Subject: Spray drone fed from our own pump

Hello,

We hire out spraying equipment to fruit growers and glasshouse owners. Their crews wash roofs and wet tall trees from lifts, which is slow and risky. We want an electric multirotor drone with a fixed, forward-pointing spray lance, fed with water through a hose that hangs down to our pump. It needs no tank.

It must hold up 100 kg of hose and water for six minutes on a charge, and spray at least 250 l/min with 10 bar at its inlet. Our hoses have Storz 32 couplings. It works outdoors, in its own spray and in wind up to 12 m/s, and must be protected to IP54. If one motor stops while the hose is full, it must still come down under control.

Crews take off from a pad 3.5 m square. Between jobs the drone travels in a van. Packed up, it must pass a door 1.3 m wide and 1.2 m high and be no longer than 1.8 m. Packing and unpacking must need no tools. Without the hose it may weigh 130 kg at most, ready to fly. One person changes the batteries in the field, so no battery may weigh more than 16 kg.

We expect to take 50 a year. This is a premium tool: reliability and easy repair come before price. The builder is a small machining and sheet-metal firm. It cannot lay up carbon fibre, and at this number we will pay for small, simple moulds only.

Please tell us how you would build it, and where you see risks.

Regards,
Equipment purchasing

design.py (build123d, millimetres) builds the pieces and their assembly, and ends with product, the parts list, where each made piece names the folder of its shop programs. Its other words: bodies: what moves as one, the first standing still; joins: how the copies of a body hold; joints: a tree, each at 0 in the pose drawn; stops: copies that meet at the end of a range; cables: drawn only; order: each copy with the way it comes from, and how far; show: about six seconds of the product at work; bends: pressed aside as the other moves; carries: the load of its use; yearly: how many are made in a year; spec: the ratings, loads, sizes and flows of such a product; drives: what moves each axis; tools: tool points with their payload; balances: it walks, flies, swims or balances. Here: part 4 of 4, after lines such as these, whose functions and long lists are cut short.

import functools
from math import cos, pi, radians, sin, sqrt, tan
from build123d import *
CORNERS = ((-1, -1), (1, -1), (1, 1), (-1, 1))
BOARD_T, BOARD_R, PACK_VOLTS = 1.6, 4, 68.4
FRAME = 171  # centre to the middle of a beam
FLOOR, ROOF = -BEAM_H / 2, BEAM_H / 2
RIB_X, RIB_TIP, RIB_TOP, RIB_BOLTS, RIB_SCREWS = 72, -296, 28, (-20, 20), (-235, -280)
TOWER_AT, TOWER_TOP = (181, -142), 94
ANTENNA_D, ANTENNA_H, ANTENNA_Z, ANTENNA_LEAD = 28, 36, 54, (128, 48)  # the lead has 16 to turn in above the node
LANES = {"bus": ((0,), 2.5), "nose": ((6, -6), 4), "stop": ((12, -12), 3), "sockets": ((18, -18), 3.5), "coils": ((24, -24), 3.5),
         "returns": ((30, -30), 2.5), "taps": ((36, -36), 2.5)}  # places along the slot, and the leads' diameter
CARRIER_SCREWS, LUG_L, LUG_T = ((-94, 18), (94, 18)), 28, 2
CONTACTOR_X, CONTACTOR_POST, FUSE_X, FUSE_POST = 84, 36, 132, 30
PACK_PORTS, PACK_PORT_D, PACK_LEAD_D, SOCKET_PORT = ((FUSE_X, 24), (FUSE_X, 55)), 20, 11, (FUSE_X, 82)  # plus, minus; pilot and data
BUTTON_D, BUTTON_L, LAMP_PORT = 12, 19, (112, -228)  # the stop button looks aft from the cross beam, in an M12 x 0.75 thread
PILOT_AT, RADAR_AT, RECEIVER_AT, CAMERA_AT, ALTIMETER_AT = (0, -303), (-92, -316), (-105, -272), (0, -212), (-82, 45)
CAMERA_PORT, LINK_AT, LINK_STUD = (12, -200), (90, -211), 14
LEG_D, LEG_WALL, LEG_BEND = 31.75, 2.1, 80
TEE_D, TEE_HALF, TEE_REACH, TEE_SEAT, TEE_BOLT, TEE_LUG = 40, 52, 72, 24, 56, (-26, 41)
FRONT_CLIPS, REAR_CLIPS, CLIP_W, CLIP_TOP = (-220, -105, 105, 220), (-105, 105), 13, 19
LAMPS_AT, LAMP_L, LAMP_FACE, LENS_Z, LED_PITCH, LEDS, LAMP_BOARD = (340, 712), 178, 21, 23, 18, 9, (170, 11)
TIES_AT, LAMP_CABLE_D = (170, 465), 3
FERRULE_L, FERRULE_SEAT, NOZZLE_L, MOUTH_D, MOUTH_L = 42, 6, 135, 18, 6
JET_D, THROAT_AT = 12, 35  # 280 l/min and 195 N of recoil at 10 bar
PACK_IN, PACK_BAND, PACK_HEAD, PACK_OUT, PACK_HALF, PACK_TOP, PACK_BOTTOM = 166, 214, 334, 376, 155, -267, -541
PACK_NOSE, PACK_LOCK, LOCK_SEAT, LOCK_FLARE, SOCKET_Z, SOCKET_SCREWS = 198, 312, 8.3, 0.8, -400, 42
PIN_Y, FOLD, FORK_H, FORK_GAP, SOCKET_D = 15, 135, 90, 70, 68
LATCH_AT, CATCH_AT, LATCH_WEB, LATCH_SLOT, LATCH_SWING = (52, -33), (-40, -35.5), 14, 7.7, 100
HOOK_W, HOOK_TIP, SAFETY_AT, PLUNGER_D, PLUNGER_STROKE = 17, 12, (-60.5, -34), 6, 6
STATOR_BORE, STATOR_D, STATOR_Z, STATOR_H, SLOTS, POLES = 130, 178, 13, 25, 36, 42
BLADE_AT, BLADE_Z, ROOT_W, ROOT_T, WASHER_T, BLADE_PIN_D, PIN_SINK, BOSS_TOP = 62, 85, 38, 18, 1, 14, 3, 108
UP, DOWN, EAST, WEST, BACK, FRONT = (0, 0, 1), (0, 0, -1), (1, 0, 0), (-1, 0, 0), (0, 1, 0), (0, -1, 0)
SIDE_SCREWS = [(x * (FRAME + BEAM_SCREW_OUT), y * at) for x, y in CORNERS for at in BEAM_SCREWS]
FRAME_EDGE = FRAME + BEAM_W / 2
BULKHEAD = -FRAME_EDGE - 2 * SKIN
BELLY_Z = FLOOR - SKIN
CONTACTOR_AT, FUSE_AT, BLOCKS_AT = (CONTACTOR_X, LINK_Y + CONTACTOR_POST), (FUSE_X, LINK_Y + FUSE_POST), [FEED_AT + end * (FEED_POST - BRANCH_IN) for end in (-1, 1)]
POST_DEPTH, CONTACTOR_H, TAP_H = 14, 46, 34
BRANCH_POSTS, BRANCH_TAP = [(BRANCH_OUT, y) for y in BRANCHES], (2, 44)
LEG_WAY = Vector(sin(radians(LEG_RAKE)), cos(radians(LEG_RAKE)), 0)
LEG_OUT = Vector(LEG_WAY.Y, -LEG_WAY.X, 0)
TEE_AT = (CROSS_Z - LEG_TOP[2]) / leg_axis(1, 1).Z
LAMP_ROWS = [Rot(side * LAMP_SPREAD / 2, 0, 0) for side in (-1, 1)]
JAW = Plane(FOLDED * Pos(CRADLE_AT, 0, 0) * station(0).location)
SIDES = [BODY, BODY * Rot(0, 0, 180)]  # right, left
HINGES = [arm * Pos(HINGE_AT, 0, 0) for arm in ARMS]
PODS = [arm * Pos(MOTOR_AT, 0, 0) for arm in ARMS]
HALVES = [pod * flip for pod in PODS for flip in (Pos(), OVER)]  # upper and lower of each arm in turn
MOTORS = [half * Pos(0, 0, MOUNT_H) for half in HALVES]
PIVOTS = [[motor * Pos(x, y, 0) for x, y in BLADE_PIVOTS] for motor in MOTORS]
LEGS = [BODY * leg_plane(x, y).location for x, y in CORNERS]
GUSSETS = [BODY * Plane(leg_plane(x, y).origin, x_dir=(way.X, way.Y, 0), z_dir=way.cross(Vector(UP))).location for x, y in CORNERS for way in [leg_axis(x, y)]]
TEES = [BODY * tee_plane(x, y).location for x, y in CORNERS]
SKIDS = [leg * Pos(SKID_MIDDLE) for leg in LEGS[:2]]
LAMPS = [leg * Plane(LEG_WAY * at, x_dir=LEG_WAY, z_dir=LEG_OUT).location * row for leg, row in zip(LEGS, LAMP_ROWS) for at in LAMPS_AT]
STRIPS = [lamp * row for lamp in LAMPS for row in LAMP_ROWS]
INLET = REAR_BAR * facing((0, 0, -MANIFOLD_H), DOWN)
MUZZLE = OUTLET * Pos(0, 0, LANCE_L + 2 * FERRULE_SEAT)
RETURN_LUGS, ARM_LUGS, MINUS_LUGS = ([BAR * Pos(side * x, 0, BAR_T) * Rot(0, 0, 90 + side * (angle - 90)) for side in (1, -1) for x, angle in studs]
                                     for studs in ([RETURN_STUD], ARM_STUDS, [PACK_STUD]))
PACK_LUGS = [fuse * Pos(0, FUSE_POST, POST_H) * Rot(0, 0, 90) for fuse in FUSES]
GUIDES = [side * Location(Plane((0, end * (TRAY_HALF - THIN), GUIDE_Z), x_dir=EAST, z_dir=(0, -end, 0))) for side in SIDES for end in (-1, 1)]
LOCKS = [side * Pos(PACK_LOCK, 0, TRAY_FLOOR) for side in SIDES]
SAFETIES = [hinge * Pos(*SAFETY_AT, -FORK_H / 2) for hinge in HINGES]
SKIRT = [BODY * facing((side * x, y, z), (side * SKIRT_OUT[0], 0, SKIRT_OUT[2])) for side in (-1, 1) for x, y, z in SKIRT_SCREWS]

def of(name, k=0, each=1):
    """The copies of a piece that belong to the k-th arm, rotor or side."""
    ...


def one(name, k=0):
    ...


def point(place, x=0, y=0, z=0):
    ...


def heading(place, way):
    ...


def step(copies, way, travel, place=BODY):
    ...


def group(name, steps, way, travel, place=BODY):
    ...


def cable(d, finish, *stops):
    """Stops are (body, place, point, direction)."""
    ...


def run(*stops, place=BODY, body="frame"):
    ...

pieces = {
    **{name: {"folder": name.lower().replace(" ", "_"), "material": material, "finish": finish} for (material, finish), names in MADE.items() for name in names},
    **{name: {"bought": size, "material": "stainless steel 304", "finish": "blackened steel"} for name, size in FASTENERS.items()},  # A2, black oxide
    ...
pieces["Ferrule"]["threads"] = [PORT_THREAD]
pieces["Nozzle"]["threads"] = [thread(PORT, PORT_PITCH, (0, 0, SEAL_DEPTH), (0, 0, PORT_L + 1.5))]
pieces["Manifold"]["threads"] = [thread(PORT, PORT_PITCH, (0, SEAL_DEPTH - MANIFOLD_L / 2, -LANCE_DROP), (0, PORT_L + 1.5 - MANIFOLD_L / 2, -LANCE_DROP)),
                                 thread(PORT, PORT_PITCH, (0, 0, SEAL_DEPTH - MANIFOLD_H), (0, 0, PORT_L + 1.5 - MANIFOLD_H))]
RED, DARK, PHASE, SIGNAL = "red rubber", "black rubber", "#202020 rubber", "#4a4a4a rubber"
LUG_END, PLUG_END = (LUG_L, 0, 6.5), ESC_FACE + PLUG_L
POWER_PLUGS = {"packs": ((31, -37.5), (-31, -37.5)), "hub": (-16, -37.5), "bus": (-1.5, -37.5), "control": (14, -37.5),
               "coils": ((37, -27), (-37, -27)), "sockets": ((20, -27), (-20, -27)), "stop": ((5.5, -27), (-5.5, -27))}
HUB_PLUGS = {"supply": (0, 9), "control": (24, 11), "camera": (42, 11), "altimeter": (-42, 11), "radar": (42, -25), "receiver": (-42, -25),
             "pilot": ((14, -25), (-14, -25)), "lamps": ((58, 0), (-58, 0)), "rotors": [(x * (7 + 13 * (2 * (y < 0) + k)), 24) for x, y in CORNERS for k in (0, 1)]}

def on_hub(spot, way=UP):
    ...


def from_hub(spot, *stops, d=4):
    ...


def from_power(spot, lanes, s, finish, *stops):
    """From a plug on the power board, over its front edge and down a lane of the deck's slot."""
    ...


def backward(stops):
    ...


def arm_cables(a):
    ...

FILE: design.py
def side_cables(s):
    """A pack's leads, and what else there is one of on each side."""
    side, x, stud_x = SIDES[s], (1, -1)[s], PACK_IN + 17

    def to_socket(y, top, port):
        through = ((x * (PACK_IN - 5), (x * y + port[1]) / 2, -170), (-x, (port[1] - x * y) / 100, 1.4))
        return run(((stud_x, y, SOCKET_Z + top), UP), ((stud_x, y, -240), UP), place=side) + run(through, *[((x * port[0], port[1], z), UP) for z in (-70, -35)])

    yield cable(PACK_LEAD_D, RED, *to_socket(-22, 30, PACK_PORTS[0]), *run((LUG_END, WEST), place=PACK_LUGS[s]))
    yield cable(PACK_LEAD_D, DARK, *to_socket(22, 30, PACK_PORTS[1]), *run((LUG_END, WEST), place=MINUS_LUGS[s]))
    inlet = POWER_PLUGS["packs"][s]
    yield from_power(POWER_PLUGS["sockets"][s], "sockets", s, SIGNAL, *run(((x * 34, 110, 16), (x, -0.2, 0)), ((x * 105, 86, 20), (x, -0.2, 0)), ((x * SOCKET_PORT[0], SOCKET_PORT[1], -10), DOWN)),
                     *backward(to_socket(0, 20, SOCKET_PORT)))
    yield from_power((inlet[0] + 2, inlet[1]), "taps", s, RED, *run(((x * 43, 104, 21), (x, -1.2, 0)), ((x * 125, -35, 20), FRONT), ((x * FUSE_X, FUSE_AT[1], FLOOR + TAP_H), DOWN)))
    yield from_power((inlet[0] - 2, inlet[1]), "returns", s, DARK, *run(((x * 26, 124, 14), (-x * 0.5, 1, -0.2)), ((x * 14, 141, 2), (-x * 0.4, 0, -1))),
                     *run(((LUG_L, 0, 2.5), WEST), place=RETURN_LUGS[s]))
    yield from_power(POWER_PLUGS["coils"][s], "coils", s, SIGNAL, *run(((x * 30, 99, 17), (x * 0.5, -1, 0)), ((x * CONTACTOR_X, -30, 26), FRONT),
                                                                       ((x * CONTACTOR_X, CONTACTOR_AT[1], FLOOR + CONTACTOR_H), DOWN)))
    yield from_power(POWER_PLUGS["stop"][s], "stop", s, SIGNAL, *run(*[((x * 2.5, y, 0), BACK) for y in (FRAME - 24, FRAME_EDGE - BUTTON_L)]))
    leg, (port_x, port_y) = LEGS[1 - s], LAMP_PORT
    tied, socket, half, mouth = (LEG_D + LAMP_CABLE_D) / 2, LAMP_FACE - 0.2, LAMP_BOARD[0] / 2, LAMP_L / 2
    lamps = [LEG_WAY * at + LEG_OUT * out + Vector(0, 0, aside) for at, out, aside in (
        (90, 23, 0), (TIES_AT[0], tied, 0), *[(LAMPS_AT[0] + at, socket, 0) for at in (-mouth, -half, half, mouth)], (TIES_AT[1], tied, 0),
        (TEE_AT - TEE_HALF, 22, 3), (TEE_AT, 21, 9), (TEE_AT + TEE_HALF, 22, 3), *[(LAMPS_AT[1] + at, socket, 0) for at in (-mouth, -half)])]
    yield cable(LAMP_CABLE_D, DARK, *run(on_hub(HUB_PLUGS["lamps"][s]), ((x * RIB_X, port_y, -9), (x, 0, 0)), ((x * port_x, port_y, FLOOR), DOWN), ((x * (port_x + 25), port_y + 2, -56), (x, 0, -0.5))),
                *run(*[(at, LEG_WAY) for at in lamps[:4]], place=leg))
    yield cable(LAMP_CABLE_D, DARK, *run(*[(at, LEG_WAY) for at in lamps[4:]], place=leg))
    for lamp in LAMPS[2 - 2 * s:4 - 2 * s]:  # a jumper from each lamp's inlet feeds its second row
        first, second = (lamp * row for row in LAMP_ROWS)
        yield cable(2, DARK, *run(*[((-at, 0, socket), WEST) for at in (half, mouth)], place=first), *run(((-mouth - 7.5, 0, socket - 1), FRONT), place=lamp),
                    *run(*[((-at, 0, socket), EAST) for at in (mouth, half)], place=second))
    yield cable(2.5, DARK, *run(((x * TOWER_AT[0], TOWER_AT[1], ANTENNA_Z), DOWN), ((x * (TOWER_AT[0] - 14), TOWER_AT[1], 40), (-x, 0, 0)), ((x * 152, TOWER_AT[1] - 2, 40), (-x, -0.2, 0)),
                                ((x * ANTENNA_LEAD[0], BULKHEAD + 10, ANTENNA_LEAD[1]), FRONT), ((x * ANTENNA_LEAD[0], BULKHEAD - 10, ANTENNA_LEAD[1]), FRONT),
                                ((x * 100, -245, 36), (-x * 0.5, -1, -0.3)), ((x * 42, PILOT_AT[1], FLOOR + 22), (-x, 0, 0))))
    yield cable(2.5, DARK, *run(((x * LINK_AT[0], LINK_AT[1], BELLY_Z + LINK_STUD), UP), *[((60, -245, 22), WEST), ((-70, -250, 22), WEST)] * (x > 0),
                                ((RECEIVER_AT[0] - 8 + x * 8, RECEIVER_AT[1] + 12, FLOOR + 16), DOWN)))
    yield from_hub(HUB_PLUGS["pilot"][s], ((HUB_PLUGS["pilot"][s][0], PILOT_AT[1] + 25, FLOOR + 26), FRONT))


def to_nose(name, s, spot):
    x, lane = (2.3, -2.3)[s], LANES["nose"][0][s]
    return from_power(POWER_PLUGS[name], "nose", s, SIGNAL, *run(((lane, 96, 16), FRONT), ((x, -110, 18), FRONT), ((x, 24 - FRAME, 6.9), FRONT), ((x, -FRAME_EDGE - 2, 6.9), FRONT), on_hub(spot, DOWN)))


cables = [
    *[c for a in range(4) for c in arm_cables(a)],
    *[c for s in range(2) for c in side_cables(s)],
    from_power(POWER_PLUGS["bus"], "bus", 0, RED, *run(((0, 100, 21), FRONT), ((-40, 35, 16), FRONT), ((-BRANCH_TAP[1], BLOCKS_AT[1] + BRANCH_TAP[0], FLOOR + TAP_H), DOWN))),
    to_nose("hub", 1, HUB_PLUGS["supply"]),
    to_nose("control", 0, HUB_PLUGS["control"]),
    from_hub(HUB_PLUGS["radar"], ((10, -272, 12), WEST), ((-70, -290, 12), (-1, -0.6, 0)), ((RADAR_AT[0], RADAR_AT[1] + 8, 4), FRONT)),
    from_hub(HUB_PLUGS["receiver"], ((-RIB_X, -270, 4), WEST), ((RECEIVER_AT[0] + 10, RECEIVER_AT[1], FLOOR + 16), DOWN)),
    from_hub(HUB_PLUGS["camera"], ((26, -213, -6), (-1, 1, 0)), ((*CAMERA_PORT, -22), DOWN), ((*CAMERA_PORT, BELLY_Z), DOWN), d=3),
    from_hub(HUB_PLUGS["altimeter"], ((-20, -215, -4), (1, 0.6, 0)), ((0, -FRAME_EDGE - 2, -7), BACK), ((0, 24 - FRAME, -7), BACK), ((-55, -105, -24), BACK), ((-55, 0, -22), BACK),
             ((-70, 32, -16), (-1, 1, 0)), ((*ALTIMETER_AT, BELLY_Z), DOWN)),
]

LEG_OF, SLEEVE_OF = ([one(f"{name} {'AB'[a % 2]}", a // 2) for a in range(4)] for name in ("Leg", "Leg sleeve"))
bodies, joints, stops, drives = {"frame": []}, [], [], []
joins = [
    *[["Deck-1", nut, "press"] for nut in of("Clinch nut", 0, 4) + of("Clinch nut", 2, 4) + of("Standoff", 1, 4)],
    *[["Belly-1", insert, "press"] for insert in of("Standoff", 0, 4) + of("Clinch nut", 1, 4)],
    *[[one("Corner node", a), beam, "glue"] for a, (x, y) in enumerate(CORNERS) for beam in (one("Side beam", x < 0), one("Nose beam" if y < 0 else "Cross beam"))],  # structural epoxy
    *[["Deck-1", one(seal), "glue"] for seal in ("Slot seal", "Deck seal", "Nose seal", "Lead grip")],
    ["Belly-1", "Belly seal-1", "glue"],
    *[[one("Corner node", k), one("Side seal", k), "glue"] for k in range(2)],
    *[[LEG_OF[k // 2], one("Cable tie", k), "tie"] for k in range(4)],
    *[[damper, other, "glue"] for damper in of("Damper", 0, 4) for other in ("Belly-1", "Flight controller-1")],
    *[["Belly-1", one(name), "glue"] for name in ("Forward radar", "Receiver", "Camera", "Height radar")],  # acrylic foam tape
    *[[pod, other, "glue"] for k, pod in enumerate(("Left pod-1", "Right pod-1")) for other in ("Nose cover-1", one("Satellite antenna", k))],
    *[[one("Lamp holder", k), other, "glue"] for k in range(4) for other in (LEG_OF[k // 2], *of("LED board", k, 2), *of("Lamp lens", k, 2))],  # potted, plugs and all
    *[["Lance-1", ferrule, "glue"] for ferrule in of("Ferrule", 0, 2)],
    *[[one("Crossbar", k), one(name), "clamp"] for k, names in enumerate((("Lance block", "Lance cap"), ("Manifold", "Manifold cap"))) for name in names],
    *[["Lance bush-1", other, "press"] for other in ("Lance block-1", "Lance-1")],
    *[["Power case-1", other, "glue"] for other in ("Power pad-1", "Case seal-1")],
    *[[one("Speed controller", k), one(f"{name} plug", k), "press"] for k in range(8) for name in ("Supply", "Signal", "Phase")],
    *[[one("Battery tray", s), one("Pack lock", s), "stake"] for s in range(2)],
]


def add_plunger(name, body, pin, place):
    bodies[name] = [pin]
    joints.append({"name": name, "type": "slide", "on": "frame", "moves": name, "at": point(place), "axis": list(DOWN), "range": [0, PLUNGER_STROKE], "holds_by": [body, pin]})
    stops.extend({"joint": name, "at": at, "between": [pin, body]} for at in (0, PLUNGER_STROKE))


for s, side in enumerate(SIDES):
    name, lock = f"pack {s + 1}", f"pack lock {s + 1}"
    add_plunger(lock, one("Pack lock", s), one("Pack lock pin", s), LOCKS[s])
    bodies[name] = of("Battery pack", s)
    joints.append({"name": name, "type": "slide", "on": "frame", "moves": name, "at": point(side, PACK_NOSE, 0, SOCKET_Z), "axis": heading(side, EAST), "range": [0, PACK_HEAD - PACK_NOSE],
                   "comes_out": True, "after": {lock: PLUNGER_STROKE}, "holds_by": [one("Pack lock pin", s), one("Battery pack", s)]})
    stops.append({"joint": name, "at": 0, "between": [one("Battery pack", s), one("Pack socket", s)]})

for a, hinge in enumerate(HINGES):
    arm, latch, fold, safety, roller = (f"{name} {a + 1}" for name in ("arm", "latch", "fold", "safety", "roller"))
    bodies[arm] = [copy for name, count in (
        ("Tongue", 1), ("Hinge pin", 2), ("Hinge clip", 2), ("Stop pad", 2), ("Pad seal", 2), ("Disc springs", 2), ("Latch pin", 1), ("Wave washer", 1), ("Outer tube", 1),
        ("Outer liner", 1), ("Window trim", 2), ("Tongue bolt", 1), ("Tongue nut", 1), ("Saddle", 1), ("Tip cap", 1), ("Motor mount", 2), ("Mount dowel", 1), ("Mount screw", 8), ("Controller plate", 2), ("Saddle screw", 4),
        ("Speed controller", 2), ("Supply plug", 2), ("Signal plug", 2), ("Phase plug", 2), ("Case screw", 8), ("Lead cover", 2), ("Cover screw", 4), ("Lead guard", 2), ("Ledge screw", 4),
        ("Motor base", 2), ("Base screw", 8), ("Stator", 2), ("Bearing outer ring", 4), ("Circlip", 2)) for copy in of(name, a, count)]
    bodies[arm] += [one("Cable clamp", 2 * a + 1), one("Bolt sleeve", 3 * a + 2)]
    bodies[latch], bodies[roller] = of("Latch lever", a) + of("Lever bush", a), of("Catch roller", a)
    add_plunger(safety, one("Safety plunger", a), one("Safety pin", a), SAFETIES[a])
    joints += [
        {"name": roller, "type": "hinge", "on": "frame", "moves": roller, "at": point(hinge, *CATCH_AT), "axis": list(UP)},
        {"name": fold, "type": "hinge", "on": "frame", "moves": arm, "at": point(hinge, 0, PIN_Y), "axis": list(UP), "range": [0, FOLD],
         "after": {safety: PLUNGER_STROKE, latch: LATCH_SWING}, "holds_by": [one("Latch lever", a), one("Catch roller", a)]},
        {"name": latch, "type": "hinge", "on": arm, "moves": latch, "at": point(hinge, *LATCH_AT), "axis": list(UP), "range": [0, LATCH_SWING],
         "after": {safety: PLUNGER_STROKE}, "holds_by": [one("Safety pin", a), one("Latch lever", a)]}]
    stops.append({"joint": fold, "at": 0, "between": [one("Stop pad", 2 * a), one("Fork", a)]})
    stops += [{"joint": joint, "at": at, "between": [one("Tongue", a), one(other, a)]}
              for joint, at, other in ((fold, FOLD, "Cradle"), (latch, 0, "Latch lever"), (latch, LATCH_SWING, "Latch lever"))]
    joins += [[one(first, a), one(second, a), how] for first, second, how in (
        ("Corner node", "Inner tube", "glue"), ("Inner tube", "Fork", "glue"), ("Tongue", "Outer tube", "glue"), ("Outer tube", "Saddle", "glue"), ("Outer tube", "Tip cap", "glue"),
        ("Inner tube", "Inner liner", "press"), ("Outer tube", "Outer liner", "press"), ("Latch lever", "Lever bush", "press"), ("Leg flange", "Leg gusset", "weld"))]
    joins += [[one(name, a), sleeve, "glue"] for name, sleeve in zip(("Inner tube", "Inner tube", "Outer tube"), of("Bolt sleeve", a, 3))]
    joins += [[one("Outer tube", a), trim, "glue"] for trim in of("Window trim", a, 2)]
    joins += [[seal, other, "press"] for pad, seal in zip(of("Stop pad", a, 2), of("Pad seal", a, 2)) for other in (pad, one("Tongue", a))]
    joins += [[LEG_OF[a], one(name, a), "clamp"] for name in ("Tee A", "Tee B")]
    joins.append([LEG_OF[a], one("Foot", a), "press"])  # rubber stretched by 3%
    joins += [[SLEEVE_OF[a], one(name, a), "weld"] for name in ("Leg flange", "Leg gusset")]  # TIG fillets
    joins += [[one("Fork", a), bush, "press"] for bush in of("Hinge bush", a, 2)] + [[one("Motor mount", 2 * a), one("Mount dowel", a), "press"]]
    joins += [[one(name, a), clamp, "press"] for name, clamp in zip(("Fork", "Tongue"), of("Cable clamp", a, 2))]
    joins += [[pin, clip, "snap"] for pin, clip in zip(of("Hinge pin", a, 2), of("Hinge clip", a, 2))]
    joins += [[one("Cradle", a), grip, "glue"] for grip in of("Cradle grip", a, 2)]
    joins += [[one("Outer tube", a), mount, "clamp"] for mount in of("Motor mount", a, 2)]

ROTORS = [f"{('upper', 'lower')[k % 2]} rotor {k // 2 + 1}" for k in range(8)]
BLADES = [of(("Upper blade", "Lower blade")[k % 2], k // 2, 2) for k in range(8)]
SPREAD = {}
for k, (rotor, motor) in enumerate(zip(ROTORS, MOTORS)):
    bodies[rotor] = [copy for name, count in (
        ("Motor shaft", 1), ("Bearing inner ring", 2), ("Bearing spacer", 1), ("Shoulder ring", 1), ("End washer", 1), ("Shaft screw", 1), ("Bell", 1), ("Magnet ring", 1), ("Motor disc", 1),
        ("Blade hub", 1), ("Hub screw", 4), ("Blade pin", 2), ("Blade washer", 4), ("Blade spring", 2), ("Hub cover", 1), ("Blade screw", 2)) for copy in of(name, k, count)]
    joints.append({"name": rotor, "type": "hinge", "on": f"arm {k // 2 + 1}", "moves": rotor, "at": point(motor, 0, 0, STATOR_Z), "axis": list(UP)})
    # A pair of rotors lifts 53 kg at 1830 rpm and 20 N m; 64 kg, as the rear pairs must under the hose, at 2000 and 24; 80 kg at 2230 and the
    # rated 30, which is 24 kPa of shear in the air gap; 99 kg at 2500 and 38.
    # There the back EMF is 52 V, which leaves 16 V for 191 A in winding, leads and pack; on tired packs of 64.8 V a pair still lifts 95 kg.
    drives.append({"joint": rotor, "by": [one("Stator", k), one("Magnet ring", k)], "rated": 30, "peak": 38, "speed": 2500 * 6, "brake": False})
    joins += [[one("Motor base", k), one("Stator", k), "glue"], [one("Bell", k), one("Magnet ring", k), "glue"], [one("Motor base", k), one("Circlip", k), "snap"]]
    joins += [[one("Motor base", k), outer, "press"] for outer in of("Bearing outer ring", k, 2)]
    for n, (blade, pivot) in enumerate(zip(BLADES[k], PIVOTS[k])):
        name, folded = f"blade {2 * k + n + 1}", (180, -180)[n]
        bodies[name], SPREAD[name] = [blade], folded / 2
        joints.append({"name": name, "type": "hinge", "on": rotor, "moves": name, "at": point(pivot, 0, 0, BLADE_Z), "axis": heading(pivot, UP), "range": sorted((0, folded)),
                       "holds_by": [one("Blade washer", 4 * k + 2 * n + 1), blade]})
        stops += [{"joint": name, "at": at, "between": [blade, one("Blade hub", k)]} for at in (0, folded)]


def frame_steps():
    def end(name, left, beam, right):
        return {"group": name, "steps": [{"put": [left]}, step(beam, EAST, 45), step(right, EAST, 45)]}

    steps = [end("front end", "Corner node-1", "Nose beam-1", "Corner node-2"), {"put": ["@front end"]}, step(of("Side beam", 0, 2), BACK, 45),
             end("rear end", "Corner node-4", "Cross beam-1", "Corner node-3"), step("@rear end", BACK, 45),
             step("Beam grommet-2", BACK, 10), step(["Beam grommet-1", "Beam grommet-3"], FRONT, 10), step("Stop button-1", BACK, 25),
             step(of("Nose rib", 0, 2), FRONT, 20), step(of("Rib bolt", 0, 4), BACK, 55)]
    steps += group("belly", [
        {"put": ["Belly-1"]}, step(of("Standoff", 0, 4), DOWN, 12), *[step(of("Clinch nut", 2 + side, 2), DOWN, 6, SKIRT[2 * side]) for side in (0, 1)],
        step("Belly seal-1", UP, 10), step("Bus carrier-1", UP, 30), step(of("Carrier screw", 1, 2), DOWN, 18),
        step("Bus bar-1", UP, 30), step(of("Carrier screw", 0, 2), UP, 18), step(of("Contactor", 0, 2) + of("Main fuse", 0, 2) + of("Fuse block", 0, 2), UP, 60),
        step(of("Unit screw", 0, 12), DOWN, 12), step(["Feed bar-1", *of("Fuse link", 0, 2)], UP, 40), step(of("Post washer", 0, 8), UP, 40),
        step(of("Post screw", 0, 8), UP, 40), step("Nose bracket-1", DOWN, 20), step(of("Bracket screw", 0, 2), UP, 12),
        step(of("Link antenna", 0, 2), DOWN, 15), step(of("Antenna nut", 0, 2), UP, 12),
        step("Hub board-1", UP, 40), step(of("Board screw", 1, 4), UP, 10), step(of("Damper", 0, 4), UP, 20), step(["Flight controller-1", "Forward radar-1", "Receiver-1"], UP, 60),
        step(["Camera-1", "Height radar-1"], DOWN, 20)], DOWN, 120)
    return steps + [step(of("Frame screw", 0, 8) + of("Rib screw", 0, 4), DOWN, 20), step(of("Frame screw", 2, 8), UP, 20)]


def holder_steps():
    steps = []
    for s, side in enumerate(SIDES):
        screws = [screw for screw, (x, y) in zip(of("Frame screw", 1, 8), SIDE_SCREWS) if (x < 0) == s]
        steps += [step(one("Battery hanger", s), EAST, 320, side), step(screws, DOWN, 20), *[step(of("Hanger brace", 0, 2), WEST, 10)] * (s == 0),
                  step(of("Brace screw", s, 6), EAST, 15, side), step(one("Pack socket", s), EAST, 60, side), step(of("Socket screw", s, 2), WEST, 15, side),
                  *group(f"tray {s + 1}", [{"put": of("Battery tray", s)}, step([one("Pack lock", s), one("Pack lock pin", s)], DOWN, 10),
                                           *[move for k in (2 * s, 2 * s + 1) for move in (step(one("Pack guide", k), UP, 10, GUIDES[k]), step(of("Guide screw", k, 2), DOWN, 10, GUIDES[k]))]],
                         EAST, 60, side),
                  step(of("Tray screw", 2 * s, 4), BACK, 10, side), step(of("Tray screw", 2 * s + 1, 4), FRONT, 10, side)]
    return steps


def arm_steps(a):
    hinge, pod, (upper, lower), sleeves = HINGES[a], PODS[a], of("Motor mount", a, 2), of("Bolt sleeve", a, 3)
    steps = group(f"inner tube {a + 1}", [
        {"put": of("Inner tube", a)}, step(one("Inner liner", a), EAST, 205, hinge), step(sleeves[0], WEST, 70, hinge), step(sleeves[1], EAST, 45, hinge)], EAST, 80, hinge)
    steps += group(f"fork {a + 1}", [
        {"put": of("Fork", a)},
        *[{"put": [bush], "path": [[0, 0, way * 10], [100 * v for v in heading(hinge, EAST)]]} for bush, way in zip(of("Hinge bush", a, 2), (-1, 1))]], EAST, 60, hinge)
    steps += [{"group": f"cradle {a + 1}", "steps": [{"put": of("Cradle", a)}, step(of("Cradle grip", a, 2), UP, 28, hinge * JAW.location)]},
              {"put": [f"@cradle {a + 1}"], "path": [[travel * v for v in heading(hinge, way)] for way, travel in ((WEST, 45), (BACK, 60))]},
              step(one("Fork bolt", a), UP, 95), step(one("Fork nut", a), DOWN, 15)]
    pads = [move for k in (2 * a, 2 * a + 1) for move in group(f"stop {k + 1}", [
        {"put": of("Stop pad", k)}, step([one("Pad seal", k)], EAST, 10, hinge), step(one("Disc springs", k), EAST, 8, hinge)], WEST, 14, hinge)]
    outer = [{"put": of("Tongue", a)}, *pads,
             *group(f"lever {a + 1}", [{"put": of("Latch lever", a)}, step(one("Lever bush", a), UP, 20), step(one("Wave washer", a), UP, 20)], FRONT, 40, hinge), step(one("Latch pin", a), UP, 75),
             *group(f"outer tube {a + 1}", [{"put": of("Outer tube", a)}, step(one("Outer liner", a), WEST, 400, hinge), step(sleeves[2], WEST, 25, hinge)], EAST, 60, hinge),
             step(one("Tongue bolt", a), UP, 80), step(one("Tongue nut", a), DOWN, 15),
             step(one("Saddle", a), EAST, 360, pod), *[step(one("Window trim", k), UP, 12, HALVES[k]) for k in (2 * a, 2 * a + 1)],
             *group(f"mount {a + 1}", [{"put": [upper]}, step(one("Mount dowel", a), DOWN, 30)], UP, 40), step(lower, DOWN, 40),
             step(of("Mount screw", 2 * a, 4), UP, 20), step(of("Mount screw", 2 * a + 1, 4), DOWN, 20), step(one("Tip cap", a), EAST, 12, pod)]
    motors = []
    for k in (2 * a, 2 * a + 1):
        def out(copies, travel):
            return step(copies, UP, travel, HALVES[k])

        def back(copies, travel):
            return step(copies, DOWN, travel, HALVES[k])

        rings = [[one("Bearing outer ring", n), one("Bearing inner ring", n)] for n in (2 * k, 2 * k + 1)]
        # With these two plugs, their leads are drawn in at the open mount, one lug at a time, until they hang out of the tongue's heel
        outer += [out(one("Controller plate", k), 40), out(of("Saddle screw", k, 2), 15), out(one("Speed controller", k), 30), out(of("Case screw", k, 4), 45),
                  step([one("Supply plug", k), one("Signal plug", k)], EAST, 12, pod)]
        motors += [out(one("Lead guard", k), 40), out(of("Ledge screw", k, 2), 40),
                   *group(f"motor {k + 1}", [{"put": of("Motor base", k)}, out(one("Stator", k), 35), out(rings[0], 45), out(one("Bearing spacer", k), 35), out(rings[1], 20),
                                             out(one("Circlip", k), 10), out(one("Shoulder ring", k), 10), out(one("Motor shaft", k), 45), back(one("End washer", k), 10),
                                             back(one("Shaft screw", k), 25)], UP, 20, HALVES[k]),
                   out(of("Base screw", k, 4), 60),
                   *group(f"bell {k + 1}", [{"put": of("Bell", k)}, back(one("Magnet ring", k), 15)], UP, 70, HALVES[k]),
                   out(one("Motor disc", k), 12), out(one("Blade hub", k), 12), out(of("Hub screw", k, 4), 40),
                   step(one("Phase plug", k), EAST, 12, pod), out(one("Lead cover", k), 50), out(of("Cover screw", k, 2), 45)]
    # Both bungs are slipped over the hanging leads. One is pushed into the tongue; the other into the fork, once the lugs have gone on into the bay
    return steps + [{"group": f"arm {a + 1}", "steps": [*outer, step(one("Cable clamp", 2 * a + 1), WEST, 105, hinge), *motors]}, step(one("Cable clamp", 2 * a), EAST, 150, hinge),
                    step(f"@arm {a + 1}", EAST, 140, hinge), step(one("Hinge pin", 2 * a), UP, 30), step(one("Hinge pin", 2 * a + 1), DOWN, 30),
                    step(of("Hinge clip", a, 2), BACK, 45, hinge), step([one("Roller race", a), one("Catch roller", a)], BACK, 95, hinge), step(one("Catch pin", a), UP, 80),
                    step([one("Safety plunger", a), one("Safety pin", a)], DOWN, 50)]

def gear_steps():
    def loop(name, corners, s):
        steps = [{"put": of("Skid joiner", s)}]
        for a in corners:
            leg, bolt = LEGS[a], 2 * s + (a < 2)
            steps += [*group(f"leg {a + 1}", [{"put": [LEG_OF[a]]}, step(one("Foot", a), WEST, 270, leg)], EAST, 90, leg),
                      step(one("Skid bolt", bolt), UP, 50, SKIDS[s]), step(one("Skid nut", bolt), DOWN, 12, SKIDS[s]),
                      *group(f"leg socket {a + 1}", [{"put": of("Leg flange", a)}, step(SLEEVE_OF[a], DOWN, 20), step(one("Leg gusset", a), (-1, -1, 0), 20, GUSSETS[a])], -LEG_WAY, 110, leg),
                      step(one("Sleeve bolt", a), UP, 55, leg), step(one("Sleeve nut", a), DOWN, 12, leg)]
        for k in (2 * s, 2 * s + 1):
            steps.append(step(one("Lamp holder", k), UP, 15, LAMPS[k]))
            steps += [step(one(piece, n), UP, 15, STRIPS[n]) for n in (2 * k, 2 * k + 1) for piece in ("LED board", "Lamp lens")]
            steps.append({"put": of("Cable tie", k), "in_place": "tied"})
        return {"group": name, "steps": steps}

    def bar(k, rail_name, clips):
        steps = [{"put": of("Crossbar", k)}, step(of(rail_name, 0, 2), DOWN, 20)]
        steps += [step(one("Rail clip", n), WEST if (FRONT_CLIPS + REAR_CLIPS)[n] < 0 else EAST, 230) for n in clips]
        return group(f"crossbar {k + 1}", [*steps, step([one("Clip screw", n) for n in clips], UP, 12), step(of("Rail screw", k, 2), DOWN, 30)], (FRONT, BACK)[k], 150)

    def tee(a):
        return [step(one("Tee A", a), UP, 40, TEES[a]), step(one("Tee B", a), DOWN, 40, TEES[a]), step([*of("Tee screw", a, 4), one("Crossbar bolt", a), one("Tee bolt", a)], UP, 55, TEES[a]),
                step([one("Crossbar nut", a), one("Tee nut", a)], DOWN, 15, TEES[a])]

    steps = [loop("left loop", (0, 3), 0), step("@left loop", DOWN, 80), loop("right loop", (1, 2), 1), step("@right loop", DOWN, 80), step(of("Leg bolt", 0, 12), UP, 90),
             *bar(0, "Front rail", (1, 0, 2, 3)), *tee(0), *tee(1), *bar(1, "Rear rail", (4, 5)), *tee(2), *tee(3)]
    steps += group("lance block", [{"put": ["Lance block-1"]}, step("Lance bush-1", BACK, 45)], DOWN, 90)
    steps += [step("Manifold-1", DOWN, 90), step(["Lance cap-1", "Manifold cap-1"], UP, 30), step(of("Block screw", 0, 4) + of("Manifold screw", 0, 4), UP, 35),
              step("Port seal-1", DOWN, 10), step("Hose coupling-1", DOWN, 20), step("Port seal-2", FRONT, 10), step("Ferrule-1", FRONT, 20), step("Lance-1", FRONT, 720),
              step("Ferrule-2", FRONT, 45), step("Port seal-3", FRONT, 20), step("Nozzle-1", FRONT, 20)]
    return steps


def wiring_steps():
    """The bay is still open. The leads of packs and lamps come up through the belly, each with its grommet on it, and every lug is screwed down."""
    lugs = of("Return lug", 0, 2) + of("Cable lug", 0, 8) + of("Minus lug", 0, 2) + of("Pack lug", 0, 2) + of("Branch lug", 0, 8)
    return [step(of("Grommet", 0, 4) + of("Lamp grommet", 0, 2) + of("Socket grommet", 0, 2), UP, 10), step(lugs, UP, 50),
            step(of("Terminal washer", 0, 12) + of("Post washer", 4, 2) + of("Branch washer", 0, 8), UP, 50),
            step(of("Terminal screw", 0, 12) + of("Post screw", 4, 2) + of("Branch screw", 0, 8), UP, 60)]


def closing_steps():
    # The thin leads are passed up through the deck's slot as it comes down, and plugged in from above before the case goes on
    steps = group("deck", [
        {"put": ["Deck-1"]}, step(of("Clinch nut", 0, 4) + of("Clinch nut", 2, 4) + of("Standoff", 1, 4), DOWN, 12), step(["Slot seal-1", "Deck seal-1", "Lead grip-1"], DOWN, 10)], UP, 60)
    steps += [step(of("Frame screw", 3, 8), UP, 20), step("Power board-1", UP, 20), step(of("Board screw", 0, 4), UP, 15),
              *group("power lid", [{"put": ["Power case-1"]}, step(["Power pad-1", "Case seal-1"], DOWN, 30)], UP, 45), step(of("Power case screw", 0, 4), UP, 55),
              step("Rear cover-1", UP, 70), step(of("Rear cover screw", 0, 4), UP, 60),
              step("Nose seal-1", UP, 110), step(of("Side seal", 0, 2), UP, 80)]
    steps += group("nose", [{"put": ["Nose cover-1"]}, step("Left pod-1", WEST, 20), step("Right pod-1", EAST, 20), step(of("Satellite antenna", 0, 2), DOWN, 55)], UP, 130)
    steps += [step(of(name, side, 2), UP, 14, SKIRT[2 * side]) for side in (0, 1) for name in ("Nose washer", "Nose screw")]
    for k, motor in enumerate(MOTORS):
        washers = of("Blade washer", k, 4)
        steps += [step(copies, UP, travel, motor) for copies, travel in (
            (of("Blade pin", k, 2), 30), (washers[0::2], 30), (BLADES[k], 30), (washers[1::2], 10), (of("Blade spring", k, 2), 10),
            (of("Hub cover", k), 10), (of("Blade screw", k, 2), 50))]
    return steps + [step(one("Battery pack", s), EAST, 160, side) | {"aside": {one("Pack lock pin", s): [0, 0, -PLUNGER_STROKE]}} for s, side in enumerate(SIDES)]


def all_four(joint, value):
    return {f"{joint} {a + 1}": value for a in range(4)}


product = {
    "name": "Coaxial octocopter with forward lance",
    "yearly": 50,
    "pieces": pieces,
    "bodies": bodies,
    "joins": joins,
    "joints": joints,
    "stops": stops,
    "bends": [[grip, one("Tongue", a)] for a in range(4) for grip in of("Cradle grip", a, 2)],
    "drives": drives,
    "balances": True,
    "tools": [{"on": "Hose coupling-1", "at": point(INLET, 0, 0, 96), "payload_kg": 100}],  # the hanging hose and its water; it moves the centre of mass 160 aft
    "cables": cables,
    "order": [*frame_steps(), *[s for a in range(4) for s in arm_steps(a)], *gear_steps(), *holder_steps(), *wiring_steps(), *closing_steps()],
    "show": [
        {"move": all_four("safety", PLUNGER_STROKE), "seconds": 0.2},
        {"move": all_four("latch", LATCH_SWING), "seconds": 0.4},
        {"move": all_four("fold", FOLD), "seconds": 1},
        {"move": all_four("fold", 0), "seconds": 1},
        {"move": all_four("latch", 0), "seconds": 0.4},
        {"move": all_four("safety", 0), "seconds": 0.1},
        {"move": SPREAD, "seconds": 0.8},
        {"light": True, "seconds": 0.2},
        {"move": {rotor: (-1440, 1440)[k % 2] for k, rotor in enumerate(ROTORS)}, "seconds": 3, "steady": True},
    ],
    "carries": [{"on": ["Hose coupling-1"], "newtons": 1000}],
    "spec": {
        "grams": 115000,
        "volts": PACK_VOLTS,
        "watts": 33000,
        "ip": 54,  # controllers and lamps are potted; bay and power case are sealed all round; the nose drains below, and its board is varnished
        "run_hours": 0.1,
        "loads": [{"on": "Motor mount-1", "newtons": 970, "way": list(UP)}, {"in": "Lance-1", "bar": 10}],
        "flows": [{"of": "water", "bar": 10, "in": point(INLET, 0, 0, 80), "out": point(MUZZLE, 0, 0, NOZZLE_L - 5), "bore": JET_D}],
    },
}
